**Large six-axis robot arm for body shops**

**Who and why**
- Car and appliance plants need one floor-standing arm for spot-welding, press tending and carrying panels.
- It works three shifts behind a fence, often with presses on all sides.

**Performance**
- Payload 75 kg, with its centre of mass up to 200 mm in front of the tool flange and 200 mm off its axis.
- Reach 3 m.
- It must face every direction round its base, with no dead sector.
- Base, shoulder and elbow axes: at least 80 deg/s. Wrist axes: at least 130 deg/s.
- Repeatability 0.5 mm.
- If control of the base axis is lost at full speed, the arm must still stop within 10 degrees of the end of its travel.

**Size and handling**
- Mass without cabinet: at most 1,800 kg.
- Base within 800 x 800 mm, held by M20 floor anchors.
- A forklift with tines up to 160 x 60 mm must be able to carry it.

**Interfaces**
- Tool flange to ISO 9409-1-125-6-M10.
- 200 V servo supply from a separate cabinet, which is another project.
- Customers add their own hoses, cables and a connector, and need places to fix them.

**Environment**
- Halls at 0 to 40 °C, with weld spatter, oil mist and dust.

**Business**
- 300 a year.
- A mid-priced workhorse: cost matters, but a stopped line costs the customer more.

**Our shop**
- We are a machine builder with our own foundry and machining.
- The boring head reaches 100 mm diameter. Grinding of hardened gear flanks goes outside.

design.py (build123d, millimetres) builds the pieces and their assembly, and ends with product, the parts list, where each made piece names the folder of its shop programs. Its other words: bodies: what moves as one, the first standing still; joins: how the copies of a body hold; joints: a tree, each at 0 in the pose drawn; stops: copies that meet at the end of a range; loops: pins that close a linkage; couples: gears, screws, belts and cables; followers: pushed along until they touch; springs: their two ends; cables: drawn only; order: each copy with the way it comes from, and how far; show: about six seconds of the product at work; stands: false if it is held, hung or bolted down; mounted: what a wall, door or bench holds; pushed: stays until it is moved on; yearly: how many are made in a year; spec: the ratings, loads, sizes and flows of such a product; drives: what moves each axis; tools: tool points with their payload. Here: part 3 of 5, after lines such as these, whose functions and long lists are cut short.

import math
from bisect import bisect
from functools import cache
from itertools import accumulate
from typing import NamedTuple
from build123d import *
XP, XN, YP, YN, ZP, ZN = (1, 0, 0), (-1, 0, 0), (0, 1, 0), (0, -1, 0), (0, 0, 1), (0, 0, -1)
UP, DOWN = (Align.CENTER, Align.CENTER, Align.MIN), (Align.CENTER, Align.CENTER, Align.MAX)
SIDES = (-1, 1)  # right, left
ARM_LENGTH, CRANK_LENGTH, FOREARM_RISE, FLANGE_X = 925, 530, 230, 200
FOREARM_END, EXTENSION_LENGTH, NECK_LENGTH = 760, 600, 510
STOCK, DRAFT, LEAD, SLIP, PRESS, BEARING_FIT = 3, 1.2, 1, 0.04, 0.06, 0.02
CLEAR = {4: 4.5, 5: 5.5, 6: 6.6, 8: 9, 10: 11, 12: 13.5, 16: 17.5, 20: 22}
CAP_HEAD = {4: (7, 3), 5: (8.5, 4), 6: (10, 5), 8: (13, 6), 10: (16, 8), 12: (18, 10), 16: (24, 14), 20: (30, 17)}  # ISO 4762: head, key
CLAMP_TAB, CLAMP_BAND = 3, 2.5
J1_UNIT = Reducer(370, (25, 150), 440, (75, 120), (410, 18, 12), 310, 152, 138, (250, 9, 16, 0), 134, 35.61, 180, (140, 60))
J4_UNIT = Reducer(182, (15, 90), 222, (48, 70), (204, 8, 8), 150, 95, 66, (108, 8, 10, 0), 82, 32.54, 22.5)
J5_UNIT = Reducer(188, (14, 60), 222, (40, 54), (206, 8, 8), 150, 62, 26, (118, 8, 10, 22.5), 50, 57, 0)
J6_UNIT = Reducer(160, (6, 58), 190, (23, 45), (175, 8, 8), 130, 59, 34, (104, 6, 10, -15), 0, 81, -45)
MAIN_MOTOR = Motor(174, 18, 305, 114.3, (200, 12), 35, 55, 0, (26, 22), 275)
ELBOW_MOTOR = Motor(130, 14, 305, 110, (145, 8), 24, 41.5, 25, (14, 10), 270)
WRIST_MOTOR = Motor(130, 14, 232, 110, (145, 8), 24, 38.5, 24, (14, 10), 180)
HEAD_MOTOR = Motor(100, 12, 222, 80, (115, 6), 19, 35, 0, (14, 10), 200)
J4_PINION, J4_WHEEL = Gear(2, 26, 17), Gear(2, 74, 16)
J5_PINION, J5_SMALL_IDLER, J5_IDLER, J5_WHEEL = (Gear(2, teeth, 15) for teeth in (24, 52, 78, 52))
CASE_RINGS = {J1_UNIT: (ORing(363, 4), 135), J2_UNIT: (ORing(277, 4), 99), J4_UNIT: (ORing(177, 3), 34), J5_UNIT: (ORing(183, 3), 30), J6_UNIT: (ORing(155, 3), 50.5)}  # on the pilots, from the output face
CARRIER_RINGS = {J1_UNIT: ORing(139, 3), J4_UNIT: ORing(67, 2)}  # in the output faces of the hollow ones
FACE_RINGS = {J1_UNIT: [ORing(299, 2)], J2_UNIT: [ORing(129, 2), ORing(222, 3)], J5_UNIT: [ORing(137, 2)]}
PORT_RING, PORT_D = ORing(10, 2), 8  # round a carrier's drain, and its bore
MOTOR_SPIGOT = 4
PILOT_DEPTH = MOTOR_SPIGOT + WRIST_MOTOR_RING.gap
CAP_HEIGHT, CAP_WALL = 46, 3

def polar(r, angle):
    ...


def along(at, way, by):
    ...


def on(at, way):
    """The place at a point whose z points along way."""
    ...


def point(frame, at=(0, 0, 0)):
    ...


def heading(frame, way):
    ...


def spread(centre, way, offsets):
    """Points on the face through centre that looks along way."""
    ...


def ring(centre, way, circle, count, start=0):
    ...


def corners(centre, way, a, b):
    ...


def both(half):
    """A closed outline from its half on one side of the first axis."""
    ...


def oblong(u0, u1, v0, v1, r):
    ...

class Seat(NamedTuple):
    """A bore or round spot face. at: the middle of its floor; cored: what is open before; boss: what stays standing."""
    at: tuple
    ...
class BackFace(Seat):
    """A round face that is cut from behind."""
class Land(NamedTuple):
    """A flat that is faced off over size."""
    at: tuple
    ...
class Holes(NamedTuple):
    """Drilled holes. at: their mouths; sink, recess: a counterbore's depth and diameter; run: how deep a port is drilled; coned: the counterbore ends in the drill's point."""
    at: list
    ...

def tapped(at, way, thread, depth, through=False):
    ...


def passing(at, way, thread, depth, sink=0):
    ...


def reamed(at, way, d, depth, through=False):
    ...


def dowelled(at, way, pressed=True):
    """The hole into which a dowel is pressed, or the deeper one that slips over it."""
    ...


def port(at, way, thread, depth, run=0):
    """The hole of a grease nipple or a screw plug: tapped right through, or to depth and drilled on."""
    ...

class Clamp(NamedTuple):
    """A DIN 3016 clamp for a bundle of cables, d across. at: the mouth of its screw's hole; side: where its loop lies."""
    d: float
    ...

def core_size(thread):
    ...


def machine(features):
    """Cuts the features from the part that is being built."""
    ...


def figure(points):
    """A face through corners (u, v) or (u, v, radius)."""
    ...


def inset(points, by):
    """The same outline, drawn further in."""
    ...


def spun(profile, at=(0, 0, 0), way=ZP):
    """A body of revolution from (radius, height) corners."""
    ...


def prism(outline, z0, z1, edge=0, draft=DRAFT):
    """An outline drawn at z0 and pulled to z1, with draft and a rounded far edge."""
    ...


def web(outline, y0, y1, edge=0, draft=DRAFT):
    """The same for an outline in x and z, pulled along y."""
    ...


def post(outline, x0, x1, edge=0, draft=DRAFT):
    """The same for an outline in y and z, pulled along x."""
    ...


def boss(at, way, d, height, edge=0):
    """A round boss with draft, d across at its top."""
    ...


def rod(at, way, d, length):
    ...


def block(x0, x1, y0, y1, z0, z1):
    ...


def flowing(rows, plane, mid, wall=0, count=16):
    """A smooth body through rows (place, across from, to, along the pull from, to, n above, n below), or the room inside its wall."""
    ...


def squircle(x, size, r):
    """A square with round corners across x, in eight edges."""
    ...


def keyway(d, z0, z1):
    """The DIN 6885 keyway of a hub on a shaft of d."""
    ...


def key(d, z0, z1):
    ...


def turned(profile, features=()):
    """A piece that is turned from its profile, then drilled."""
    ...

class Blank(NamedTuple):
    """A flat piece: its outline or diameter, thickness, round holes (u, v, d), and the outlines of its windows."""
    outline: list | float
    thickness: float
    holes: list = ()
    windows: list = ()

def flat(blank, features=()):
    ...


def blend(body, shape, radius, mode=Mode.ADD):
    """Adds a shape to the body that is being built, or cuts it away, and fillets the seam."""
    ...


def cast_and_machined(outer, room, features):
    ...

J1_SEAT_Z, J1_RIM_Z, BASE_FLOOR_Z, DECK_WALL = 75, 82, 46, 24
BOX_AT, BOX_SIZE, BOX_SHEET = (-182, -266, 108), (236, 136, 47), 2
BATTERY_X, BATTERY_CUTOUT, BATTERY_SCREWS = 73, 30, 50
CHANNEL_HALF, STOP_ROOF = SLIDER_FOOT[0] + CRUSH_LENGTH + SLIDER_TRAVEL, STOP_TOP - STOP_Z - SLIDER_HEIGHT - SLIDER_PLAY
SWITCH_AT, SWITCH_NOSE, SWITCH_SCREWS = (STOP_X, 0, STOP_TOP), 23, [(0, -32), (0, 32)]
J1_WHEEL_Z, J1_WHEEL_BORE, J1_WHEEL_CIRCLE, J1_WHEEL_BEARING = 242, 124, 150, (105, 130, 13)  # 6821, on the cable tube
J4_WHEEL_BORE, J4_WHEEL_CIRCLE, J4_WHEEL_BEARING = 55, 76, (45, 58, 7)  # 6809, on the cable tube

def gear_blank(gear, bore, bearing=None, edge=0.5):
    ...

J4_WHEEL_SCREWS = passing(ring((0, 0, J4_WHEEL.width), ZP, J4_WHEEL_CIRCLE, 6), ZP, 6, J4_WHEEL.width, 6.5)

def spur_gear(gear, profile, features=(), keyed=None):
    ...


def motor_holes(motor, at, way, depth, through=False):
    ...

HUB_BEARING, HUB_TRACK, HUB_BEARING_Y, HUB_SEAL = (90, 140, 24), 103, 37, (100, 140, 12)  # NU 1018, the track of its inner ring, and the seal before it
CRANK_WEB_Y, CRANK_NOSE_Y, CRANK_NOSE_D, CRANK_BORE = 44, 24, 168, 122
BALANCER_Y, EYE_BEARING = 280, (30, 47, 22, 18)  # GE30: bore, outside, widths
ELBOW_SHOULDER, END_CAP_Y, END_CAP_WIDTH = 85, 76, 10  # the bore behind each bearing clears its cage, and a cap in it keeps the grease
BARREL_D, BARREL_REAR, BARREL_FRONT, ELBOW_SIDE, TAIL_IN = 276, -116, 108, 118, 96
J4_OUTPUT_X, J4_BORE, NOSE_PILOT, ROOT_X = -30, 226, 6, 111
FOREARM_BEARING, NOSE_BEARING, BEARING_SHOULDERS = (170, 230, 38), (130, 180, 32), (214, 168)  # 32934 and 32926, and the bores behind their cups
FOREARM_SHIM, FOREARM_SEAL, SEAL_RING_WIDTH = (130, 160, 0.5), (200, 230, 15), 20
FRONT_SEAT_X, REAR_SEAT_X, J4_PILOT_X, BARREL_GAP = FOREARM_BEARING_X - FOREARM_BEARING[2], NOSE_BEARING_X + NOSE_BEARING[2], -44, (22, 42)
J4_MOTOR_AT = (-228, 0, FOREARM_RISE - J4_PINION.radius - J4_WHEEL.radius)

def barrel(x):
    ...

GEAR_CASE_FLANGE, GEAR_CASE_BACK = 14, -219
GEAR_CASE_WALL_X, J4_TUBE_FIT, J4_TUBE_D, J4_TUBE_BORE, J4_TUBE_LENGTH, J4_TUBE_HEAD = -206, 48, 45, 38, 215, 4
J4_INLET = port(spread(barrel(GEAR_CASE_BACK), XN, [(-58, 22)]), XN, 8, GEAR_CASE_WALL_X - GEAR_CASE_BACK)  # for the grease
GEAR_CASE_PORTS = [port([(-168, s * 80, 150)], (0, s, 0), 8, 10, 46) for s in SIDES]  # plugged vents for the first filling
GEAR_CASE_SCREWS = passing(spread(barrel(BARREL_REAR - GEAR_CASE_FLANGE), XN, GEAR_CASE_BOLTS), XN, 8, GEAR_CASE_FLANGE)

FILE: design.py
GEAR_CASE_CUTS = [
    Seat(barrel(BARREL_REAR + 5), XP, J4_BORE + 14, STOCK + 1, cored=196),
    Seat(barrel(BARREL_REAR), XP, 380, 5 + STOCK + 1, boss=J4_BORE - SLIP),
    Land((J4_MOTOR_AT[0], 0, 168), XN, (150, 230)),
    Seat(along(J4_MOTOR_AT, XP, PILOT_DEPTH), XN, ELBOW_MOTOR.pilot, PILOT_DEPTH, cored=62, lead=0.5),
    Seat(barrel(GEAR_CASE_WALL_X + 1), XN, J4_TUBE_FIT, GEAR_CASE_WALL_X + 1 - J4_MOTOR_AT[0], cored=J4_TUBE_FIT - 8, lead=LEAD),
    motor_holes(ELBOW_MOTOR, J4_MOTOR_AT, XN, 15),
    J4_INLET,
    *GEAR_CASE_PORTS,
    GEAR_CASE_SCREWS,
]


@cache
def gear_case_outer():
    face, back, z = BARREL_REAR + STOCK, J4_MOTOR_AT[0] - STOCK, J4_MOTOR_AT[2]
    flange = BARREL_REAR - GEAR_CASE_FLANGE
    with BuildPart() as body:
        add(spun([(0, face + 5), (J4_BORE / 2 + STOCK - 0.3, face + 5), (J4_BORE / 2 + STOCK, face), (135, face), (134.5, flange, 3), (113, flange, 4), (112, flange - 28, 10), (92, flange - 42, 10), (91, GEAR_CASE_BACK, 16), (38, GEAR_CASE_BACK), (37, back), (0, back)], barrel(0), XP))
        add(post(oblong(-69, 69, z - 68, z + 69, 14), face - 0.5, back))
        x, y, w = GEAR_CASE_PORTS[1].at[0]
        add(post(oblong(-y - 0.8, y + 0.8, w - 14, w + 14, 5), face - 0.5, x - 14, 3))
    return body.part


@cache
def gear_case_room():
    with BuildPart() as body:
        add(spun([(0, -60), (98, -60), (98, -150, 8), (81, -164), (81, GEAR_CASE_WALL_X, 4), (J4_TUBE_FIT / 2 - 4, GEAR_CASE_WALL_X), (J4_TUBE_FIT / 2 - 4, -270), (0, -270)], barrel(0), XP))
        add(spun([(0, -140), (44, -140, 8), (44, GEAR_CASE_WALL_X + 1, 4), (31, GEAR_CASE_WALL_X + 1), (31, -270), (0, -270)], (0, 0, J4_MOTOR_AT[2]), XP))
    return body.part


def make_j4_gear_case():
    return cast_and_machined(gear_case_outer(), gear_case_room(), GEAR_CASE_CUTS)


J4_TUBE = [(J4_TUBE_BORE / 2, -J4_TUBE_LENGTH), (J4_TUBE_D / 2 - 1, -J4_TUBE_LENGTH), (J4_TUBE_D / 2, 3 - J4_TUBE_LENGTH), (J4_TUBE_D / 2, -22), (J4_TUBE_FIT / 2 + PRESS / 2, -18), (J4_TUBE_FIT / 2 + PRESS / 2, 0), (27, 0), (27, J4_TUBE_HEAD), (J4_TUBE_BORE / 2 + LEAD, J4_TUBE_HEAD), (J4_TUBE_BORE / 2, J4_TUBE_HEAD - LEAD)]


def make_j4_cable_tube():
    return turned(J4_TUBE)


def make_j4_wheel():
    return spur_gear(J4_WHEEL, gear_blank(J4_WHEEL, J4_WHEEL_BORE, J4_WHEEL_BEARING), [J4_WHEEL_SCREWS])


def keyed_gear(gear):
    return spur_gear(gear, gear_blank(gear, WRIST_MOTOR.shaft), keyed=(WRIST_MOTOR.shaft, 0, gear.width))


def make_j4_pinion():
    return keyed_gear(J4_PINION)


# ================================================================ forearm and extension, measured along the J4 axis
FOREARM_D, ROOT_D, EXTENSION_D, TUBE_WALL, JOINT_PILOT, SPIGOT = 216, 270, 226, 10, 170, 8
JOINT_BOLTS = [polar(124, 45 + 90 * k + 5.5 * s) for k in range(4) for s in SIDES]
JOINT_GRIP, JOINT_WASHER, JOINT_DOWEL = 24, (10.5, 20, 2), [polar(104, 45)]


def joint_screws(x):
    """The holes of eight screws that go forward through the corners of a tube's end."""
    return passing(spread((x, 0, 0), XP, JOINT_BOLTS), XP, 10, JOINT_GRIP)


def scoops(x):
    """The hollows in the corners, in which their heads lie."""
    return [Rot(45 + 90 * k, 0, 0) * post(oblong(112, 160, -25, 25, 9), x - JOINT_GRIP - JOINT_WASHER[2], x - JOINT_GRIP - 110) for k in range(4)]


def washer_seats(x):
    """The floors of those hollows, faced by a disc cutter that comes in from the corner."""
    return [BackFace(at, XN, 80, 2 * JOINT_WASHER[2]) for at in ring((x - JOINT_GRIP, 0, 0), XN, 300, 4, 45)]


def tube_end_cuts(x):
    return [Seat((x, 0, 0), XP, 290, STOCK + 1, cored=JOINT_PILOT - 14), Seat((x - SPIGOT - 1, 0, 0), XP, JOINT_PILOT, SPIGOT + 1, cored=JOINT_PILOT - 14, lead=LEAD), *washer_seats(x), joint_screws(x), dowelled(spread((x, 0, 0), XP, JOINT_DOWEL), XP, False)]


def tube_start_cuts(x, cored):
    return [Seat((x - SPIGOT, 0, 0), XN, JOINT_PILOT + 14, STOCK + 1, cored=cored), Seat((x, 0, 0), XN, 320, SPIGOT + STOCK + 1, boss=JOINT_PILOT - SLIP), tapped(spread((x, 0, 0), XN, JOINT_BOLTS), XN, 10, 24), dowelled(spread((x, 0, 0), XN, JOINT_DOWEL), XN)]


def squared(rows):
    """A tube that blends between round and square, through rows (x, size, corner radius)."""
    return Solid.make_loft([squircle(*row).outer_wire() for row in rows], ruled=True)


def easing(x0, x1, a, b, steps=5):
    """Rows that ease from the (size, corner radius) a at x0 to b at x1."""
    ease = [(k / steps, (1 - math.cos(math.pi * k / steps)) / 2) for k in range(steps + 1)]
    return [(x0 + (x1 - x0) * t, *(u + (v - u) * e for u, v in zip(a, b))) for t, e in ease]


def nearly_round(d):
    return d, d / 2 - 0.5


J4_OUTPUT, NOSE_X = on((J4_OUTPUT_X, 0, 0), XN), 12
FOREARM_PAD_Y, FOREARM_BAR_X, FOREARM_PLATES_X, FOREARM_PLATE_SIZE, FOREARM_PLATE_SCREWS = 111, 232, (450, 640), (150, 94), (66, 38)
FOREARM_PLATE = Blank(oblong(-FOREARM_PLATE_SIZE[0] / 2, FOREARM_PLATE_SIZE[0] / 2, -FOREARM_PLATE_SIZE[1] / 2, FOREARM_PLATE_SIZE[1] / 2, 8), 3, [(u, v, CLEAR[6]) for u, v, _ in corners((0, 0, 0), ZP, *FOREARM_PLATE_SCREWS)])
FOREARM_CLAMP = Clamp(22, 10, (FOREARM_PLATES_X[1], -80, -13), YP, ZP)
FOREARM_TOOLING = port(ring((J4_OUTPUT_X, 0, 0), XN, 90, 4, 22.5), XN, 16, 22, NOSE_X - J4_OUTPUT_X + 8)  # for the screws that hold it on the mill, and then plugged against the grease, below the seat of their heads
BAR_HOLES = tapped([(FOREARM_BAR_X, FOREARM_PAD_Y, s * FOREARM_PLATE_SCREWS[1]) for s in SIDES], YP, 6, 12)
FOREARM_CUTS = [
    Land((465, FOREARM_PAD_Y, 0), YP, (510, 104)),
    tapped([*(p for x in FOREARM_PLATES_X for p in corners((x, FOREARM_PAD_Y, 0), YP, *FOREARM_PLATE_SCREWS)), *BAR_HOLES.at], YP, 6, 12),
    Seat((J4_OUTPUT_X, 0, 0), XN, NOSE_BEARING[0] + 14, STOCK + 1, cored=54),
    Seat((J4_OUTPUT_X + 9, 0, 0), XN, 62, 9, cored=54, lead=LEAD),
    Seat((NOSE_X, 0, 0), XN, NOSE_BEARING[0] + 30, NOSE_X - J4_OUTPUT_X + 1, boss=NOSE_BEARING[0] + PRESS),
    Seat((ROOT_X, 0, 0), XN, ROOT_D + 14, ROOT_X - BARREL_GAP[1], boss=FOREARM_BEARING[0] + PRESS),
    tapped(J4_UNIT.screws(J4_OUTPUT), XN, 10, 31),
    dowelled(J4_UNIT.dowel(J4_OUTPUT), XN),
    *tube_end_cuts(FOREARM_END),
]


@cache
def forearm_outer():
    r, nose, seat, tip = FOREARM_D / 2, NOSE_BEARING[0] / 2 + STOCK, FOREARM_BEARING[0] / 2 + STOCK, J4_OUTPUT_X - STOCK
    with BuildPart() as body:
        add(spun([
            (0, tip), (nose - 7, tip), (nose, tip + 7), (nose, NOSE_X - STOCK), (nose + 4, NOSE_X - STOCK), (nose + 6, 26, 10), (seat - 6, 44), (seat, 54), (seat, ROOT_X - STOCK),
            (ROOT_D / 2, ROOT_X - STOCK), (ROOT_D / 2, 128, 6), (r + 1.5, 138, 22), (r + 1.5, 196), (r - 3, 204), (0, 204),
        ], way=XP))
        add(squared([(190, FOREARM_D + 0.4, r - 0.3), *easing(630, FOREARM_END - JOINT_GRIP, nearly_round(FOREARM_D + 0.4), (FOREARM_D + 0.4, 36)), (FOREARM_END + STOCK, FOREARM_D + 0.4, 36)]))
        for x, half in ((FOREARM_BAR_X, 14), *((x, FOREARM_PLATE_SIZE[0] / 2 + 2) for x in FOREARM_PLATES_X)):
            blend(body, web(oblong(x - half, x + half, -FOREARM_PLATE_SIZE[1] / 2 - 2, FOREARM_PLATE_SIZE[1] / 2 + 2, 10), 90, FOREARM_PAD_Y + STOCK), 4)
        add(scoops(FOREARM_END), mode=Mode.SUBTRACT)
    return body.part


def tube_room(start, d, end):
    r, neck = d / 2 - TUBE_WALL, JOINT_PILOT / 2 - 7
    return spun([*start, (r, end - 80, 40), (neck, end - 26, 20), (neck, end + 90), (0, end + 90)], way=XP)


def forearm_room():
    """The bore with the boss of the cable clamp, and two windows through which the wrist's cables are reached."""
    with BuildPart() as body:
        add(tube_room([(0, -110), (27, -110), (27, NOSE_X), (50, NOSE_X, 8), (68, 56, 30), (68, 108, 30), (92, 140, 30), (FOREARM_D / 2 - TUBE_WALL, 170, 40)], FOREARM_D, FOREARM_END))
        for x in FOREARM_PLATES_X:
            add(web(oblong(x - 52, x + 52, -28, 28, 16), 40, 160, draft=0))
        add(rod(FOREARM_CLAMP.at, YN, 26, 30), mode=Mode.SUBTRACT)
    return body.part


def make_forearm():
    return cast_and_machined(forearm_outer(), forearm_room(), [*FOREARM_CUTS, FOREARM_TOOLING, FOREARM_CLAMP.hole])


SEAL_RING = [
    (FOREARM_BEARING[0] / 2, 0), (FOREARM_SEAL[0] / 2 - 1, 0), (FOREARM_SEAL[0] / 2, 2), (FOREARM_SEAL[0] / 2, SEAL_RING_WIDTH),
    (FOREARM_BEARING[0] / 2 + LEAD, SEAL_RING_WIDTH), (FOREARM_BEARING[0] / 2, SEAL_RING_WIDTH - LEAD),
]


def make_seal_ring():
    """The hard track of the forearm's seal, and the shoulder of its front bearing."""
    return turned(SEAL_RING)


def make_forearm_plate():
    return flat(FOREARM_PLATE)


EXTENSION_TOOLING = Holes(ring((-SPIGOT, 0, 0), XN, 132, 4), XN, 18, 22, through=True)  # for the screws that hold it on the mill
EXTENSION_CUTS = [*tube_start_cuts(0, 100), *tube_end_cuts(EXTENSION_LENGTH)]


@cache
def extension_outer():
    collar, tube, end = (242, 64), nearly_round(EXTENSION_D), (EXTENSION_D, 44)
    with BuildPart() as body:
        add(squared([(-STOCK, *collar), *easing(48, 150, collar, tube), *easing(470, EXTENSION_LENGTH - JOINT_GRIP, tube, end), (EXTENSION_LENGTH + STOCK, *end)]))
        add(rod((-SPIGOT - STOCK, 0, 0), XP, JOINT_PILOT + 2 * STOCK, 12))
        add(scoops(EXTENSION_LENGTH), mode=Mode.SUBTRACT)
    return body.part


def extension_room():
    return tube_room([(0, -90), (50, -90), (50, 14), (EXTENSION_D / 2 - TUBE_WALL, 14, 16)], EXTENSION_D, EXTENSION_LENGTH)


def make_extension():
    return cast_and_machined(extension_outer(), extension_room(), [*EXTENSION_CUTS, EXTENSION_TOOLING])

# ================================================================ wrist, measured from its centre
NECK_HALF, FORK_FLOOR_X, WRIST_GAP, GEAR_FACE, COVER_OUT, LEFT_FACE, LEFT_OUT, COVER_WALL = 124, -256, 98, 140, 178, 126, 160, 8
OVAL = both([(-406, -68, 26), (-236, -136, 160), (124, -157, 84), (180, 0, 290)])
OVAL_FACE = both([(-398, -54, 20), (-232, -116, 140), (96, -128, 66), (144, 0, 236)])
OVAL_SCREWS = [(x, s * z) for x, z in ((-378, 69), (-228, 125), (-78, 135), (72, 143), (144, 70)) for s in SIDES]
OVAL_DOWELS, OVAL_DOWEL = [(-247, -120), (-247, 120)], (6, 24)
OVAL_ROOM, GASKET_GAP = inset(OVAL, 17), 0.8
OIL_PLUGS = [(0, -78), (0, 78), (-336, 0)]
STADIUM = both([(-436, -108, 22), (-260, -108, 300), (92, -88, 84)])
STADIUM_SCREWS = [(x, s * z) for x, z in ((-412, 88), (-290, 88), (-220, 38), (-30, 72)) for s in SIDES]
J5_OUTPUT_Y, J5_MOTOR_Y, GEAR_Y, PINION_WAY, FORK_WALL = -78, -118, -142, 72, 10
J5_TRAIN = (J5_PINION, J5_SMALL_IDLER, J5_IDLER, J5_WHEEL)
J5_CENTRES = [*accumulate((-a.radius - b.radius for a, b in zip(J5_TRAIN[::-1], J5_TRAIN[-2::-1])), initial=0)][::-1]
J5_MOTOR_AT, IDLERS_X = (J5_CENTRES[0], J5_MOTOR_Y, 0), J5_CENTRES[1:3]
WRIST_BEARING, IDLER_BEARING, IDLER_SHANK, IDLER_DEPTH = (60, 95, 18), (25, 42, 13), 20, 13  # 6012, whose outer ring floats, and 3905 of two rows
# At 128 degrees either way the head's lug meets a buffer on a block that is cast to the right cheek, outside the oil
J5_STOP, J5_BUFFER, J5_BUFFER_AT, LUG_HALF = 128, (20, 10, 6, 10), (106.5, -86), 60
J5_BUFFERS = [Rot(0, s * J5_STOP, 0) * on((*J5_BUFFER_AT, -s * (LUG_HALF + J5_BUFFER[1])), (0, 0, s)) for s in SIDES]
J5_BLOCK = both([*((*point(J5_BUFFERS[1], (u, 0, 0))[::2], 2) for u in (-13, 13)), (-160, -26, 10)])
J5_BUFFER_HOLES = [tapped([point(at, (0, 0, 0.2))], heading(at, ZP), J5_BUFFER[2], J5_BUFFER[3] + 3) for at in J5_BUFFERS]
NECK_PLATE_X, NECK_PLUG_X = -432, -476
J5_SEAT_Y = J5_OUTPUT_Y - J5_UNIT.flange_span[0]
NECK_PLATE_HOLES = tapped(spread((NECK_PLATE_X, -NECK_HALF, 0), YN, [(0, -36), (0, 36)]), YN, 6, 12)
COUPLER_AT, COUPLER_SIZE, COUPLER_SCREWS = (-233, LEFT_FACE, 0), (50, 44, 20), [(-13, 0), (13, 0)]  # where the head's leads are plugged on
NECK_PLUG = Holes([(NECK_PLUG_X, -NECK_HALF, 0)], YN, 10, 12, "tap", fine=True)  # its plug closes a blind hole
J5_MOTOR_HOLES = motor_holes(WRIST_MOTOR, J5_MOTOR_AT, YP, 14)
WRIST_BEARING_SEAT = Seat((0, WRIST_GAP - 1, 0), YP, WRIST_BEARING[1], LEFT_FACE - WRIST_GAP + 1, cored=WRIST_BEARING[1] - 2 * STOCK, lead=LEAD)
WRIST_CLAMP = Clamp(16, 6, (-160, LEFT_FACE, -18), YP, ZP)
WRIST_TOOLING = Holes(spread((0, -GEAR_FACE, 0), YN, OVAL_SCREWS[2:8]), YN, core_size(6), GEAR_FACE - WRIST_GAP, through=True)  # drilled on, for the screws that hold it on the mill
FLOOR_TOOLING = port(corners((FORK_FLOOR_X, 0, 0), XP, 40, 30), XP, 8, FORK_WALL)  # for such screws too, and then plugged
PRONG_TOOLING = port(ring((0, LEFT_FACE, 0), YP, 136, 4, 45), YP, 8, 10, LEFT_FACE - WRIST_GAP + 1)  # likewise
WRIST_CUTS = [
    *tube_start_cuts(-NECK_LENGTH, 130),
    Land((-115, -GEAR_FACE, 0), YN, (600, 330)),
    Seat((0, J5_SEAT_Y, 0), YN, J5_UNIT.flange + 4, GEAR_FACE + J5_SEAT_Y, cored=J5_UNIT.case - 2 * STOCK),
    Seat((0, 1 - WRIST_GAP, 0), YN, J5_UNIT.case, -J5_SEAT_Y - WRIST_GAP + 1, cored=J5_UNIT.case - 2 * STOCK, lead=LEAD),
    *(Seat((x, IDLER_DEPTH - GEAR_FACE, 0), YN, IDLER_SHANK, IDLER_DEPTH, lead=0.5) for x in IDLERS_X),
    tapped([(x, IDLER_DEPTH - GEAR_FACE, 0) for x in IDLERS_X], YN, 6, 15),
    reamed(spread((0, -GEAR_FACE, 0), YN, OVAL_DOWELS), YN, OVAL_DOWEL[0], OVAL_DOWEL[1] / 2),
    tapped(ring((0, J5_SEAT_Y, 0), YN, *J5_UNIT.case_bolts[:2]), YN, 8, -J5_SEAT_Y - WRIST_GAP, True),  # right through, for 16 mm of thread; the threadlocker keeps the oil in
    tapped(spread((0, -GEAR_FACE, 0), YN, OVAL_SCREWS), YN, 6, 16),
    NECK_PLATE_HOLES,
    NECK_PLUG,
    Land((-159, LEFT_FACE, 0), YP, (560, 240)),
    WRIST_BEARING_SEAT,
    Land(J5_MOTOR_AT, YP, (WRIST_MOTOR.square + 3, WRIST_MOTOR.square + 3), corner=31.5),
    Seat(along(J5_MOTOR_AT, YN, PILOT_DEPTH), YP, WRIST_MOTOR.pilot, PILOT_DEPTH, cored=PINION_WAY),
    tapped(spread((0, LEFT_FACE, 0), YP, STADIUM_SCREWS), YP, 8, 17),
    tapped(spread(COUPLER_AT, YP, COUPLER_SCREWS), YP, 6, 15),
    WRIST_CLAMP.hole,
    PRONG_TOOLING,
]


def j5_block():
    return web(J5_BLOCK, -WRIST_GAP - 4, J5_BUFFER_AT[1] + J5_BUFFER[0] / 2 + 1, draft=0)


@cache
def wrist_outer():
    h = NECK_HALF
    with BuildPart() as body:
        add(post([(-h, 3 - h, 48), (0, -h), (h, 3 - h, 48), (h, h - 3, 48), (0, h), (-h, h - 3, 48)], -NECK_LENGTH - STOCK, FORK_FLOOR_X + 10, draft=0))
        add(rod((-NECK_LENGTH - SPIGOT - STOCK, 0, 0), XP, JOINT_PILOT + 2 * STOCK, 12))
        blend(body, web(inset(OVAL, -1), -WRIST_GAP + 2, -GEAR_FACE - STOCK), 4)
        blend(body, web(inset(STADIUM, -0.6), WRIST_GAP - 2, LEFT_FACE + STOCK), 4)
        add(j5_block())
    return body.part


@cache
def wrist_room():
    """The fork's gap, the motor's chamber, and the cored seats."""
    x = J5_MOTOR_AT[0]
    with BuildPart() as body:
        add(prism(oblong(FORK_FLOOR_X, 260, -WRIST_GAP, WRIST_GAP, 22), -200, 200, draft=0))
        add(j5_block(), mode=Mode.SUBTRACT)
        add(post(oblong(-102, 100, -106, 106, 44), -NECK_LENGTH + 34, FORK_FLOOR_X - FORK_WALL, draft=0))
        add(rod((-NECK_LENGTH - 90, 0, 0), XP, 130, 130))
        add(web(oblong(x - 70, x + 68, -70, 70, 8), J5_MOTOR_Y - 1, 0, draft=0) - web(oblong(x - 71, x + 71, -71, 71, 53), J5_MOTOR_Y - 2, J5_MOTOR_Y + STOCK, draft=0))  # its corners lie lower than the cutter's pad
        add(web(both([(x - 93, -26, 5), (x - 80, -26, 5), (x - 80, -72, 14), (x + 70, -72, 14)]), 60, 180, draft=0))  # the motor comes out here, with its plugs
        add(rod((x, -190, 0), YP, PINION_WAY, 100))
        add(spun([(0, 0), (J5_UNIT.case / 2 - STOCK, 0), (J5_UNIT.case / 2 - STOCK, STOCK - J5_SEAT_Y), (J5_UNIT.flange / 2 - 1, STOCK - J5_SEAT_Y), (J5_UNIT.flange / 2 - 1, 190), (0, 190)], way=YN))
        add(rod((0, 0, 0), YP, WRIST_BEARING_SEAT.cored, 180))
        for s in SIDES:
            add(web([(-252, s * 28, 10), (-144, s * 28, 10), (-112, s * 112, 10), (-252, s * 104, 10)], -190, -WRIST_GAP - 12, 6, 0))
    return body.part


def make_wrist_body():
    return cast_and_machined(wrist_outer(), wrist_room(), [*WRIST_CUTS, WRIST_TOOLING, FLOOR_TOOLING, J5_MOTOR_HOLES, *J5_BUFFER_HOLES])


OVAL_COVER_SCREWS = passing(spread((0, -COVER_OUT, 0), YN, OVAL_SCREWS), YN, 6, COVER_OUT - GEAR_FACE, 22)
OIL_HOLES = port(spread((0, -COVER_OUT, 0), YN, OIL_PLUGS), YN, 10, COVER_WALL)
OVAL_GASKET = Blank(OVAL, 1, [(x, z, CLEAR[6]) for x, z in OVAL_SCREWS + OVAL_DOWELS], [OVAL_ROOM])
OVAL_COVER_CUTS = [Land((-115, -GEAR_FACE, 0), YP, (600, 330)), OVAL_COVER_SCREWS, OIL_HOLES, reamed(spread((0, -GEAR_FACE, 0), YP, OVAL_DOWELS), YP, OVAL_DOWEL[0], COVER_OUT - GEAR_FACE, True)]
LEFT_COVER_SCREWS = passing(spread((0, LEFT_OUT, 0), YP, STADIUM_SCREWS), YP, 8, LEFT_OUT - LEFT_FACE, 18)
LEFT_COVER_CUTS = [Land((-159, LEFT_FACE, 0), YN, (560, 240)), LEFT_COVER_SCREWS]
LEFT_WINDOW = both([(-429, -26, 4), (-416, -26, 4), (-416, -72, 12), (-266, -72, 12), (-266, -24, 4), (-200, -24, 4), (-200, -54, 10), (55, -54, 40)])
LEFT_GASKET = Blank(STADIUM, 1, [(x, z, CLEAR[8]) for x, z in STADIUM_SCREWS], [LEFT_WINDOW])


def dish(rows):
    return Solid.make_loft([(Pos(0, y, 0) * (Plane.XZ * figure(outline))).outer_wire() for y, outline in rows], ruled=True)


def oval_cover_outer():
    return dish([(STOCK - GEAR_FACE, OVAL), (-160, inset(OVAL, 0.6)), (-166, inset(OVAL, 3)), (-COVER_OUT, OVAL_FACE)])


def oval_cover_room():
    """The gear room, which leaves a boss round each screw and dowel."""
    with BuildPart() as body:
        add(dish([(25 - GEAR_FACE, OVAL_ROOM), (-162, OVAL_ROOM), (COVER_WALL - COVER_OUT, inset(OVAL_FACE, 10))]))
        add([rod((x, STOCK - GEAR_FACE, z), YN, 24, COVER_OUT - GEAR_FACE) for x, z in OVAL_SCREWS + OVAL_DOWELS], mode=Mode.SUBTRACT)
    return body.part


def make_oval_cover():
    return cast_and_machined(oval_cover_outer(), oval_cover_room(), OVAL_COVER_CUTS)


def make_oval_gasket():
    return flat(OVAL_GASKET)


def left_cover_outer():
    with BuildPart() as body:
        add(web(STADIUM, LEFT_FACE - STOCK, LEFT_OUT, 12))
        add(boss((0, LEFT_OUT + 1, 0), YN, 34, 3, 1), mode=Mode.SUBTRACT)
    return body.part


def left_cover_room():
    with BuildPart() as body:
        add(web(inset(STADIUM, 10), LEFT_FACE - 25, LEFT_OUT - 7, 5, 0))
        for x, z in STADIUM_SCREWS:
            add(rod((x, LEFT_OUT, z), YN, 26, LEFT_OUT - LEFT_FACE + STOCK), mode=Mode.SUBTRACT)
    return body.part


def make_left_cover():
    return cast_and_machined(left_cover_outer(), left_cover_room(), LEFT_COVER_CUTS)


def make_left_gasket():
    return flat(LEFT_GASKET)


NECK_PLATE = Blank(oblong(-20, 20, -50, 50, 6), 3, [(0, s * 36, CLEAR[6]) for s in SIDES])


def make_neck_plate():
    return flat(NECK_PLATE)


def make_j5_pinion():
    return keyed_gear(J5_PINION)


def make_j5_wheel():
    return keyed_gear(J5_WHEEL)


IDLER_BORE, IDLER_LIP, IDLER_GROOVE, IDLER_HUB = IDLER_BEARING[1] - BEARING_FIT, 2, (44.5, 1.85), (56, 19)  # for a DIN 472 circlip 42 x 1.75
IDLER_TOP = IDLER_LIP + IDLER_BEARING[2]


def idler_blank(gear):
    hub, top, bore, groove = IDLER_HUB[0] / 2, IDLER_HUB[1], IDLER_BORE / 2, IDLER_GROOVE[0] / 2
    return [
        (19, 0), (gear.tip, 0), (gear.tip, gear.width), (hub, gear.width), (hub, top), (bore + 0.5, top), (bore, top - 0.5), (bore, IDLER_TOP + IDLER_GROOVE[1]),
        (groove, IDLER_TOP + IDLER_GROOVE[1]), (groove, IDLER_TOP), (bore, IDLER_TOP), (bore, IDLER_LIP), (19, IDLER_LIP),
    ]


IDLER_WINDOWS = Holes(ring((0, 0, J5_IDLER.width), ZP, 104, 8), ZP, 25, J5_IDLER.width, through=True)
PIN_COLLAR = IDLER_LIP - GEAR_Y - GEAR_FACE
PIN_TOP = PIN_COLLAR + IDLER_BEARING[2] - 0.5
IDLER_PIN = [
    (CLEAR[6] / 2, 1 - IDLER_DEPTH), (IDLER_SHANK / 2 - 1, 1 - IDLER_DEPTH), ((IDLER_SHANK + PRESS) / 2, 2 - IDLER_DEPTH), ((IDLER_SHANK + PRESS) / 2, 0), (14.5, 0), (14.5, PIN_COLLAR),
    (IDLER_BEARING[0] / 2 - 0.01, PIN_COLLAR), (IDLER_BEARING[0] / 2 - 0.01, PIN_TOP - 0.5), (IDLER_BEARING[0] / 2 - 0.5, PIN_TOP), (CLEAR[6] / 2, PIN_TOP),
]


def make_j5_idler():
    return spur_gear(J5_IDLER, idler_blank(J5_IDLER), [IDLER_WINDOWS])


def make_j5_small_idler():
    return spur_gear(J5_SMALL_IDLER, idler_blank(J5_SMALL_IDLER))


def make_idler_pin():
    return turned(IDLER_PIN)


# ================================================================ head, measured from the wrist centre toward the flange
HEAD_PLANE, HEAD_REAR, HEAD_FRONT, HEAD_LEFT, HEAD_PILOT = Plane((0, 0, 0), x_dir=XP, z_dir=YP), -80, 116, 95, 150
HEAD_ROWS = [(-72, -94, 70, -68, 91, 5, 5), (20, -94, 70, -68, 91, 5, 5), (60, -89, 77, -72, 89, 4, 4), (102, -88, 88, -86, 88, 2.1, 2.1)]  # x, above, below, right, left
HEAD_RIM, HOOD_SCREWS = oblong(-72, 95, -78, 102, 26), [(y, z) for y in (-28, 52) for z in (-69, 93)]
HOOD_FLANGE, HOOD_END, HOOD_STEP, HOOD_WALL = 8, -186, -150, 5
J6_OUTPUT_X, J6_MOTOR_X, TRUNNION_FIT, OUTPUT_PILOT = 180, 80, 55, 50
HEAD_LUG = (97, HEAD_FRONT + STOCK, -95, -70, -LUG_HALF, LUG_HALF)  # between the J5 stops
J5_REDUCER = on((0, J5_OUTPUT_Y, 0), YN)
HEAD_TOOLING = Holes([(32, 62, 16), (32, 16, 62)], XN, 6.6, 45, through=True)  # for the screws that hold it on the mill
HEAD_CUTS = [
    Seat((HEAD_FRONT, 0, 0), XP, J6_UNIT.flange + 40, STOCK + 1, cored=140),
    Seat((HEAD_FRONT - 10, 0, 0), XP, HEAD_PILOT, 10, cored=140, lead=LEAD),
    tapped(ring((HEAD_FRONT, 0, 0), XP, *J6_UNIT.case_bolts[:2]), XP, 8, 17),
    Land((HEAD_REAR, 11.5, 12), XN, (180, 192)),
    tapped(spread((HEAD_REAR, 0, 0), XN, HOOD_SCREWS), XN, 5, 11),
    Seat((0, J5_OUTPUT_Y, 0), YN, J5_UNIT.carrier + 8, STOCK + 1),
    Seat((0, J5_OUTPUT_Y + 5, 0), YN, OUTPUT_PILOT, 5, lead=0.5),
    tapped(J5_UNIT.screws(J5_REDUCER), YN, 10, 18),
    dowelled(J5_UNIT.dowel(J5_REDUCER), YN),
    Seat((0, HEAD_LEFT, 0), YP, 100, STOCK + 1, cored=TRUNNION_FIT - 8),
    Seat((0, 77, 0), YP, TRUNNION_FIT, HEAD_LEFT - 77, cored=TRUNNION_FIT - 8, lead=LEAD),
]


@cache
def head_outer():
    with BuildPart() as body:
        add(flowing(HEAD_ROWS, HEAD_PLANE, 0, count=9))
        add(post(HEAD_RIM, HEAD_REAR - STOCK, HEAD_REAR + 18, 5, 0))
        add(spun([(0, 94), (J6_UNIT.flange / 2 - 6, 94), (J6_UNIT.flange / 2, 100), (J6_UNIT.flange / 2, HEAD_FRONT + STOCK), (0, HEAD_FRONT + STOCK)], way=XP))
        add(boss((0, 0, 0), YN, J5_UNIT.carrier + 2, STOCK - J5_OUTPUT_Y))
        add(boss((0, 0, 0), YP, 88, HEAD_LEFT + STOCK))
        add(block(*HEAD_LUG))
    return body.part


@cache
def head_room():
    with BuildPart() as body:
        add(post(oblong(-53, 78, -54, 78, 16), -150, 32, draft=0))
        add(post(oblong(-53, 54, -54, 54, 16), 20, 90, draft=0))
        add(rod((J6_MOTOR_X - 3, 0, 0), XP, 140, 100))
        add(rod((0, 60, 0), YP, TRUNNION_FIT - 8, 80))
    return body.part


def make_head():
    return cast_and_machined(head_outer(), head_room(), [HEAD_TOOLING, *HEAD_CUTS])


HOOD_HOLES = passing(spread((HEAD_REAR - HOOD_FLANGE, 0, 0), XN, HOOD_SCREWS), XN, 5, HOOD_FLANGE)
HOOD_CUTS = [Land((HEAD_REAR, 11.5, 12), XP, (180, 192)), HOOD_HOLES]
HOOD_STEPS = [(oblong(-62, 87, -61, 86, 24), HOOD_STEP), (oblong(-61.5, 86.5, -60.5, 64, 24), HOOD_END)]
HOOD_GASKET = Blank(HEAD_RIM, 1, [(y, z, CLEAR[5]) for y, z in HOOD_SCREWS], [inset(HOOD_STEPS[0][0], HOOD_WALL)])


def hood_outer():
    with BuildPart() as body:
        add(post(HEAD_RIM, HEAD_REAR + STOCK, HEAD_REAR - HOOD_FLANGE, 2))
        for outline, end in HOOD_STEPS:
            add(post(outline, HEAD_REAR + STOCK, end, 12))
    return body.part


def hood_room():
    with BuildPart() as body:
        for outline, end in HOOD_STEPS:
            add(post(inset(outline, HOOD_WALL), HEAD_REAR + STOCK, end + HOOD_WALL, 7))
        add(post(inset(HOOD_STEPS[0][0], HOOD_WALL), HEAD_REAR + STOCK, HEAD_REAR + 40))
    return body.part


def make_hood():
    return cast_and_machined(hood_outer(), hood_room(), HOOD_CUTS)


def make_hood_gasket():
    return flat(HOOD_GASKET)


GRIP_SPAN = (98, 112)  # of the bush that holds the head's leads in the trunnion
TRUNNION_BORE, TRUNNION_SPAN, TRUNNION_GROOVE, GROOVE_Y = 42, (80, 128), (57, 2.15), LEFT_FACE - 4  # for a DIN 471 circlip 60 x 2
WRIST_BEARING_Y, JOURNAL_R = GROOVE_Y - WRIST_BEARING[2], (WRIST_BEARING[0] + BEARING_FIT) / 2
HEAD_TRUNNION = [
    (TRUNNION_BORE / 2, TRUNNION_SPAN[0]), (TRUNNION_FIT / 2 - 1, TRUNNION_SPAN[0]), (TRUNNION_FIT / 2 + PRESS / 2, TRUNNION_SPAN[0] + 2), (TRUNNION_FIT / 2 + PRESS / 2, HEAD_LEFT), (34, HEAD_LEFT), (34, WRIST_BEARING_Y),
    (JOURNAL_R, WRIST_BEARING_Y), (JOURNAL_R, GROOVE_Y), (TRUNNION_GROOVE[0] / 2, GROOVE_Y), (TRUNNION_GROOVE[0] / 2, GROOVE_Y + TRUNNION_GROOVE[1]), (JOURNAL_R, GROOVE_Y + TRUNNION_GROOVE[1]),
    (JOURNAL_R, TRUNNION_SPAN[1] - 1), (WRIST_BEARING[0] / 2 - 1, TRUNNION_SPAN[1]), (TRUNNION_BORE / 2 + LEAD, TRUNNION_SPAN[1]), (TRUNNION_BORE / 2, TRUNNION_SPAN[1] - LEAD),
]
J6_SEAT_X, J6_SEAT_R = J6_OUTPUT_X - J6_UNIT.flange_span[1], J6_UNIT.case / 2
J6_ADAPTOR = [(20, J6_MOTOR_X + PILOT_DEPTH), (HEAD_MOTOR.pilot / 2, J6_MOTOR_X + PILOT_DEPTH), (HEAD_MOTOR.pilot / 2, J6_MOTOR_X + 0.5), (HEAD_MOTOR.pilot / 2 + 0.5, J6_MOTOR_X), (68, J6_MOTOR_X), (68, HEAD_FRONT - 8), (HEAD_PILOT / 2 - 1, HEAD_FRONT - 8), ((HEAD_PILOT - SLIP) / 2, HEAD_FRONT - 7), ((HEAD_PILOT - SLIP) / 2, HEAD_FRONT), (J6_UNIT.flange / 2, HEAD_FRONT), (J6_UNIT.flange / 2, J6_SEAT_X), (J6_SEAT_R + LEAD, J6_SEAT_X), (J6_SEAT_R, J6_SEAT_X - LEAD), (J6_SEAT_R, J6_SEAT_X - 16), (20, J6_SEAT_X - 16)]
J6_INLET = port([(*polar(J6_UNIT.flange / 2, 67.5), 123.5)], (*polar(1, 67.5), 0), 8, 10, 16)  # for the grease, which leaves through the middle of the carrier
J6_ADAPTOR_CUTS = [J6_INLET, passing(ring((0, 0, J6_SEAT_X), ZP, *J6_UNIT.case_bolts[:2]), ZP, 8, J6_SEAT_X - HEAD_FRONT), motor_holes(HEAD_MOTOR, (0, 0, J6_MOTOR_X), ZN, 16)]
TOOL_D, TOOL_CIRCLE, TOOL_RECESS, TOOL_THICK = 160, 125, 80, FLANGE_X - J6_OUTPUT_X  # ISO 9409-1-125-6-M10, with its H7 recess
J6_OUTPUT = on((0, 0, 0), ZN)
TOOL_FLANGE = [(OUTPUT_PILOT / 2 + 0.5, 0), (TOOL_D / 2, 0), (TOOL_D / 2, TOOL_THICK - 1), (TOOL_D / 2 - 1, TOOL_THICK), (TOOL_RECESS / 2 + LEAD, TOOL_THICK), (TOOL_RECESS / 2, TOOL_THICK - LEAD), (TOOL_RECESS / 2, TOOL_THICK - 8), (OUTPUT_PILOT / 2, TOOL_THICK - 8), (OUTPUT_PILOT / 2, 0.5)]
TOOL_SCREWS = passing(J6_UNIT.screws(J6_OUTPUT, -TOOL_THICK), ZP, 10, TOOL_THICK, 11)
TOOL_CUTS = [TOOL_SCREWS, tapped(ring((0, 0, TOOL_THICK), ZP, TOOL_CIRCLE, 6), ZP, 10, TOOL_THICK, True), reamed([(0, TOOL_CIRCLE / 2, TOOL_THICK)], ZP, 10, 12)]
TOOL_DOWEL = dowelled(J6_UNIT.dowel(J6_OUTPUT), ZN)


def make_head_trunnion():
    return turned(HEAD_TRUNNION)


def make_j6_adaptor():
    return turned(J6_ADAPTOR, J6_ADAPTOR_CUTS)


def make_tool_flange():
    return turned(TOOL_FLANGE, [*TOOL_CUTS, TOOL_DOWEL])


# ================================================================ pulse coder caps
def polygon(across, count, r):
    return [(*polar(across / 2 / math.cos(math.pi / count), 360 * (k + 0.5) / count), r) for k in range(count)]


def cap_screws(motor, z):
    return ring((0, 0, z), ZP, motor.square - 5, 4, 22.5)


def cap_dome(motor, wall=0):
    return prism(inset(polygon(motor.square - 20, 12, 10), wall), -bool(wall), CAP_HEIGHT - wall, 5 - wall, 2)


def coder_cap(motor):
    with BuildPart() as cap:
        add(prism(polygon(motor.square - 2, 8, 4), 0, 4, draft=1))
        add(cap_dome(motor))
        add(cap_dome(motor, CAP_WALL), mode=Mode.SUBTRACT)
        machine([passing(cap_screws(motor, 4), ZP, 4, 4)])
    return cap.part


def make_main_cap():
    return coder_cap(MAIN_MOTOR)


def make_elbow_cap():
    return coder_cap(ELBOW_MOTOR)


# ================================================================ bought parts
@cache
def cap_screw(d, length):
    head, socket = CAP_HEAD[d]
    with BuildPart() as screw:
        add(spun([(0, -length), (d / 2 - 0.5, -length), (d / 2, 0.5 - length), (d / 2, 0), (head / 2, 0), (head / 2, 0.9 * d), (head / 2 - 0.1 * d, d), (0, d)]))
        with BuildSketch(Plane.XY.offset(d)):
            RegularPolygon(socket / 2, 6, major_radius=False)
        extrude(amount=-0.55 * d, mode=Mode.SUBTRACT)
    return screw.part


PLUG_LENGTH, NIPPLE_THREAD = {8: 8, 10: 8, 16: 10}, 5.5
STANDOFF, STANDOFF_STUD = BOX_SIZE[2] - BOX_SHEET, 10
STANDOFF_HOLE = tapped([(0, 0, STANDOFF)], ZP, 6, 14)


def screw_plug(d):
    with BuildPart() as plug:
        Cylinder(d / 2, PLUG_LENGTH[d], align=DOWN)
        with BuildSketch():
            RegularPolygon(d / 4, 6, major_radius=False)
        extrude(amount=-4, mode=Mode.SUBTRACT)
    return plug.part


def grease_nipple():
    with BuildPart() as nipple:
        add(spun([(0, -NIPPLE_THREAD), (4, -NIPPLE_THREAD), (4, 3), (2.4, 3), (2.4, 6), (3.25, 7.5), (2.2, 10), (0, 10)]))
        with BuildSketch():
            RegularPolygon(4.5, 6, major_radius=False)
        extrude(amount=3)
    return nipple.part


def standoff():
    with BuildPart() as pillar:
        with BuildSketch():
            RegularPolygon(5, 6, major_radius=False)
        extrude(amount=STANDOFF)
        add(rod((0, 0, 0), ZN, 6, STANDOFF_STUD))
        machine([STANDOFF_HOLE])
    return pillar.part


def earth_lug():
    with BuildPart() as lug:
        add(prism([(-20, -2.5), (-8, -2.5), (-4, -6, 3), (6, -6, 5), (6, 6, 5), (-4, 6, 3), (-8, 2.5), (-20, 2.5)], 0, 1, draft=0))
        add(rod((-11, 0, 3.5), XN, 6.4, 10))
        machine([passing([(0, 0, 1)], ZP, 6, 1)])
    return lug.part


def cable_clamp(clamp):
    (x, _, z), half = clamp.loop, 1.25 * clamp.thread
    with BuildPart() as piece:
        add(block(-clamp.thread, x - 2, -half, half, 0, CLAMP_TAB))
        add(rod((x, -half, z), YP, clamp.d + 2 * CLAMP_BAND, 2 * half))
        add(rod((x, -half, z), YP, clamp.d, 2 * half), mode=Mode.SUBTRACT)
        machine([passing([(0, 0, CLAMP_TAB)], ZP, clamp.thread, CLAMP_TAB)])
    return piece.part


def grommet(bore):
    r = bore / 2
    return turned([(r - 2, -8), (r + 0.1, -8), (r + 0.1, 0), (r + 3, 0), (r + 3, 3, 1), (r - 2, 3, 2.5)])


def circlip(bore, outside, thick):
    with BuildPart() as clip:
        add(sleeve(bore, outside, thick))
        add(block(0, outside, -3, 3, 0, thick), mode=Mode.SUBTRACT)
    return clip.part


def o_ring(size):
    return Torus(sum(size) / 2, size.cord / 2)


def hex_nut(d, across, height):
    with BuildPart() as nut:
        with BuildSketch():
            RegularPolygon(across / 2, 6, major_radius=False)
            Circle(d / 2, mode=Mode.SUBTRACT)
        extrude(amount=height)
    return nut.part


def dowel(d, length):
    return turned([(0, 0), (0.4 * d, 0), (d / 2, d / 10), (d / 2, length - d / 10), (0.4 * d, length), (0, length)])


def spring_pin(d, length):
    """ISO 8752, as it sits in its hole."""
    r, wall = d / 2, d / 5
    with BuildPart() as pin:
        add(spun([(r - wall, 0), (r - wall / 3, 0), (r, wall), (r, length - wall), (r - wall / 3, length), (r - wall, length)]))
        add(block(0, r, -wall / 3, wall / 3, 0, length), mode=Mode.SUBTRACT)
    return pin.part


@cache
def sleeve(bore, outside, width, start=0):
    return turned(oblong(bore / 2, outside / 2, start, start + width, 0))


def ball_ring(bore, outside, width, outer):
    """The outer ring of a ball bearing, or the inner one with the balls, which run in its track."""
    play, rim = 0.05 if outer else 0, (outside if outer else bore) / 2
    land, track = (round(bore + share * (outside - bore), 1) / 2 + play for share in (0.32, 0.7))
    z0, z1 = width / 4 - play, width * 3 / 4 + play
    return turned([(rim, 0), (land, 0), (land, z0), (track, z0), (track, z1), (land, z1), (land, width), (rim, width)])


def inner_ring(*size):
    return ball_ring(*size, False)


def outer_ring(*size):
    return ball_ring(*size, True)


def tapered_ring(bore, outside, width, cup):
    """The cup, or the cone with its rollers, whose large end lies at z = 0."""
    large, small, play = bore + 0.8 * (outside - bore), bore + 0.35 * (outside - bore), 0.03 if cup else 0
    rim = (outside if cup else bore) / 2
    return turned([(rim, 0), (large / 2 + play, 0), (small / 2 + play, width), (rim, width)])


def spherical_ring(outer):
    bore, outside, wide, narrow = EYE_BEARING
    with BuildPart() as piece:
        add(sleeve(bore, outside, narrow if outer else wide, -(narrow if outer else wide) / 2))
        Sphere(20.4 if outer else 20.35, mode=Mode.SUBTRACT if outer else Mode.INTERSECT)
    return piece.part


def eye_bolt():
    with BuildPart() as eye:
        add(spun([(0, -30), (10, -30), (10, 0), (20, 0), (20, 7), (13, 15), (0, 15)]))
        with Locations((0, 0, 35)):
            Torus(28, 8, rotation=(90, 0, 0))
    return eye.part


def end_cap():
    r = ELBOW_SHOULDER / 2
    return turned([(0, 0), (r, 0), (r, END_CAP_WIDTH), (r - 3, END_CAP_WIDTH), (r - 3, 2), (0, 2)])


def stud_buffer(d, height, thread, stud):
    return turned([(0, -stud), (thread / 2, -stud), (thread / 2, 0), (d / 2, 0), (d / 2, height, height / 5), (0, height)])


def roller_ring():
    """The outer ring of the hub's bearing, with its rollers."""
    (_, outside, width), track, rib = HUB_BEARING, HUB_TRACK / 2 + 0.02, CRANK_BORE / 2 + 1
    return turned([(outside / 2, 0), (outside / 2, width), (rib, width), (rib, width - 5), (track, width - 5), (track, 5), (rib, 5), (rib, 0)])


BATTERY_HOLES = tapped([(0, s * BATTERY_SCREWS, 0) for s in SIDES], ZN, 4, 7, True)


def panel_socket(size):
    (a, b), (u, v) = ((side / 2 for side in sides) for sides in (size.flange, size.cutout))
    with BuildPart() as socket:
        add(prism(oblong(-a, a, -b, b, 5), 0, 7, draft=0))
        add(prism(oblong(-u - 2, u + 2, -v - 1, v + 1, 5), 7, 30, draft=0))
        add(prism(oblong(1 - u, u - 1, 2 - v, v - 2, 3), 12, 30, draft=0), mode=Mode.SUBTRACT)
        add(prism(oblong(1 - u, u - 1, 1 - v, v - 1, 3), 0, -12, draft=0))
        machine([size.holes])
    return socket.part


def battery_case():
    with BuildPart() as case:
        add(prism(oblong(-12, 12, -56, 56, 6), 0, 7, draft=0))
        add(prism(oblong(-40, 40, -41, 41, 10), 0, 78, 5, 0))
        add(rod((0, 0, 0), ZN, BATTERY_CUTOUT - 2, 8))
        machine([BATTERY_HOLES])
    return case.part


def zone_switch():
    with BuildPart() as switch:
        add(prism(oblong(-22, 22, -42, 42, 5), 0, 8, draft=0))
        add(prism(oblong(-22, 22, -22, 22, 5), 8, 25, 3, 0))
        add(rod((0, 0, 0), ZN, SWITCH_NOSE, STOP_ROOF - 1))
        machine([passing([(*at, 8) for at in SWITCH_SCREWS], ZP, 6, 8)])
    return switch.part


COUPLER_HOLES = passing([(*at, COUPLER_SIZE[2]) for at in COUPLER_SCREWS], ZP, 6, COUPLER_SIZE[2], 7)


def coupler():
    a, b = COUPLER_SIZE[0] / 2, COUPLER_SIZE[1] / 2
    return flat(Blank(oblong(-a, a, -b, b, 4), COUPLER_SIZE[2]), [COUPLER_HOLES])


def socket_places(m):
    """Where the power and the pulse coder socket stand on a motor."""
    return [(s * (d / 2 + (8 if d > 20 else 5)), -m.square / 2, m.socket_at) for s, d in zip(SIDES, m.sockets)]


def motor_room(m):
    """Bore of the stator, its span, and the span of the brake."""
    return round(0.56 * m.square), (m.flange + 12, m.length - 84), (m.length - 66, m.length - 8)


@cache
def motor_stator(m):
    half, (bore, winding, brake), journal = m.square / 2, motor_room(m), m.shaft + 6
    with BuildPart() as stator:
        add(prism(oblong(-half, half, -half, half, 0.12 * m.square), 0, m.flange, draft=0))
        add(prism(polygon(m.square, 8, 5), m.flange, m.length, draft=0))
        add(rod((0, 0, 0), ZN, m.pilot - SLIP, MOTOR_SPIGOT))
        for at, d in zip(socket_places(m), m.sockets):
            add(rod(at, YN, d, 0.7 * d))
        add(rod((0, 0, -5), ZP, journal + 0.1, m.length + 6), mode=Mode.SUBTRACT)
        for z0, z1 in (winding, brake):
            add(rod((0, 0, z0), ZP, bore, z1 - z0), mode=Mode.SUBTRACT)
        machine([passing(ring((0, 0, m.flange), ZP, m.bolts[0], 4, 45), ZP, m.bolts[1], m.flange)])
        if m.length > 300:
            machine([tapped(cap_screws(m, m.length), ZP, 4, 10)])
    return stator.part


def shaft_hole(m):
    return tapped([(0, 0, -m.shaft_length)], ZN, 8 if m is MAIN_MOTOR else 6, 18)


@cache
def motor_rotor(m):
    (bore, (z0, z1), _), r, journal = motor_room(m), m.shaft / 2 - 0.01, m.shaft / 2 + 3
    step = -m.collar or -1
    with BuildPart() as rotor:
        add(spun([(0, -m.shaft_length), (r - 0.5, -m.shaft_length), (r, 0.5 - m.shaft_length), (r, step), (journal, step), (journal, z0 + 4), (bore / 2 - 1, z0 + 4), (bore / 2 - 1, z1 - 4), (journal, z1 - 4), (journal, m.length - 1), (5, m.length - 1), (5, m.length + 18), (0, m.length + 18)]))
        add(key(m.shaft, (1 if m.collar else 8) - m.shaft_length, -m.collar - 1 if m.collar else -10))
        machine([shaft_hole(m)])
    return rotor.part


def motor_brake(m):
    bore, _, (z0, z1) = motor_room(m)
    return sleeve(m.shaft + 6.4, bore, z1 - z0, z0)


@cache
def motor_coder(m):
    return turned([(5.05, m.length), (34, m.length), (34, m.length + 30, 3), (0, m.length + 30), (0, m.length + 20), (5.05, m.length + 20)])


@cache
def motor_plug(d):
    """A keyed elbow plug; its lead leaves toward +y."""
    with BuildPart() as plug:
        add(spun([(0, 0.7 * d), (d / 2, 0.7 * d), (d / 2, 1), (d / 2 + 4, 1), (d / 2 + 4, 0.9 * d), (d / 2 + 1, 0.9 * d), (d / 2 + 1, 1.85 * d, d / 3), (0, 1.85 * d)]))
        add(rod((0, 0, 1.35 * d), YP, 0.85 * d, 1.3 * d))
    return plug.part


def case_holes(unit, from_output=False):
    (z0, z1), (circle, count, thread) = unit.flange_span, unit.case_bolts
    if unit is J1_UNIT:
        return tapped(ring((0, 0, z1), ZP, circle, count), ZP, thread, 30)
    return passing(ring((0, 0, z0 if from_output else z1), ZP, circle, count), ZN if from_output else ZP, thread, z1 - z0)


def main_bearing(unit, r, play=0):
    """The ring by which a reducer's case and carrier hold each other along the axis. That of J4 has none: the forearm's bearings do it."""
    middle, inner = sum(unit.flange_span) / 2, unit.carrier / 2 - 2.5 + play
    return [] if unit is J4_UNIT else [(r, middle - 5 + play), (inner, middle - 5 + play), (inner, middle + 5 - play), (r, middle + 5 - play)]


@cache
def reducer_case(unit):
    (z0, z1), (f0, f1), r, bore = unit.case_span, unit.flange_span, unit.case / 2 - SLIP / 2, unit.carrier / 2 + 0.05
    size, z = CASE_RINGS[unit]
    floor, g0, g1 = unit.case / 2 - size.gap, z - size.groove / 2, z + size.groove / 2
    groove, flange = [(r, g0), (floor, g0), (floor, g1), (r, g1)], [(r, f0), (unit.flange / 2, f0), (unit.flange / 2, f1), (r, f1)]
    return turned([(bore, z0), (r - 1, z0), (r, z0 + 1), *(groove + flange if z < f0 else flange + groove), (r, z1 - 1), (r - 1, z1), (bore, z1), *main_bearing(unit, bore, 0.05)[::-1]], [case_holes(unit)])


CARRIER = Location()
J6_OUTLET = port([(0, 0, -4)], ZN, 8, 14)


def output_holes(unit, blind=False):
    thread = unit.out_bolts[2]
    if blind:
        return tapped(unit.screws(CARRIER), ZN, thread, 1.8 * thread)
    return passing(unit.screws(CARRIER, unit.length), ZP, thread, unit.length, unit.length - unit.head_seat)


def carrier_ways(unit):
    """The way by which old grease leaves a carrier."""
    recess = PORT_RING.bore + 2 * PORT_RING.cord - 0.2
    return [Holes(unit.outlet(CARRIER), ZN, PORT_D, unit.length, "plain", True, PORT_RING.gap, recess)] if unit.drain else [J6_OUTLET] * (unit is J6_UNIT)


def input_collar(unit, play=0.05):
    """The bearing collar by which a reducer holds its input."""
    r, z0, z1 = unit.hollow / 2 - play, unit.length - 22 + play, unit.length - 12 - play
    return [(r, z0), (r + 4, z0), (r + 4, z1), (r, z1)]

def reducer_output(unit, blind=False):
    r, bore = unit.carrier / 2 - SLIP / 2, unit.hollow / 2
    if unit in (J5_UNIT, J6_UNIT):
        start = [(0, 10), (0, -4), (OUTPUT_PILOT / 2 - SLIP / 2, -4), (OUTPUT_PILOT / 2 - SLIP / 2, 0)]
    elif size := CARRIER_RINGS.get(unit):
        step = size.bore / 2 + size.cord - 0.1
        start = [(bore, size.gap), (step, size.gap), (step, 0)]
    else:
        start = [(0, 20), (0, 0)]
    floor, nose = [] if unit in CARRIER_RINGS else [(bore, start[0][1])], (NOSE_BEARING[0] + PRESS + SLIP) / 2
    rim = [(nose, 0), (nose, 0.5 - NOSE_PILOT), (nose + 0.5, -NOSE_PILOT), (r, -NOSE_PILOT)] if unit is J4_UNIT else [(r - 1, 0), (r, 1)]
    for size in [] if blind else FACE_RINGS.get(unit, []):
        wall = size.bore / 2 + size.cord - 0.1
        start += [(wall - size.groove, 0), (wall - size.groove, size.gap), (wall, size.gap), (wall, 0)]
    holes = [output_holes(unit, blind), dowelled(unit.dowel(CARRIER), ZN, False), *carrier_ways(unit)]
    return turned([*start, *rim, *main_bearing(unit, r), (r, unit.length), (bore, unit.length), *input_collar(unit, 0)[::-1], *floor], holes)


J1_INPUT_TOP, J4_INPUT_TOP = J1_WHEEL_Z - J1_SEAT_Z, J4_OUTPUT_X - J4_MOTOR_AT[0] - ELBOW_MOTOR.collar - J4_PINION.width
J1_INPUT_HOLES = tapped(ring((0, 0, J1_INPUT_TOP), ZP, J1_WHEEL_CIRCLE, 6), ZP, 8, 13, True)
J4_INPUT_HOLES = tapped(ring((0, 0, J4_INPUT_TOP), ZP, J4_WHEEL_CIRCLE, 6), ZP, 6, 13, True)
J5_INPUT_TOP = J5_OUTPUT_Y - GEAR_Y + J5_WHEEL.width - 0.5
J5_INPUT_HOLE = tapped([(0, 0, J5_INPUT_TOP)], ZP, 6, 18)


def centre_input(unit, bore, flange, pilot, start, top, holes):
    """The hollow input of a reducer, with the flange for its wheel."""
    r = unit.hollow / 2 - 0.05
    return turned([(bore / 2, start), (r, start), *input_collar(unit), (r, top - 13), (flange / 2, top - 13), (flange / 2, top), (pilot / 2 - SLIP / 2, top), (pilot / 2 - SLIP / 2, top + 8), (bore / 2, top + 8)], [holes])


def sun_input(unit, motor, hub, start, face):
    """The input pinion of a reducer, keyed on the shaft of a motor whose face lies at face."""
    end, r = face - motor.shaft_length, unit.hollow / 2 - 0.05
    with BuildPart() as sun:
        add(spun([(0, start), (r, start), *input_collar(unit), (r, unit.length - 4), (hub / 2, unit.length - 4), (hub / 2, face - 7), (motor.shaft / 2 + 0.5, face - 7), (motor.shaft / 2, face - 7.5), (motor.shaft / 2, end - 1), (0, end - 1)]))
        add(keyway(motor.shaft, end + 4, face), mode=Mode.SUBTRACT)
    return sun.part
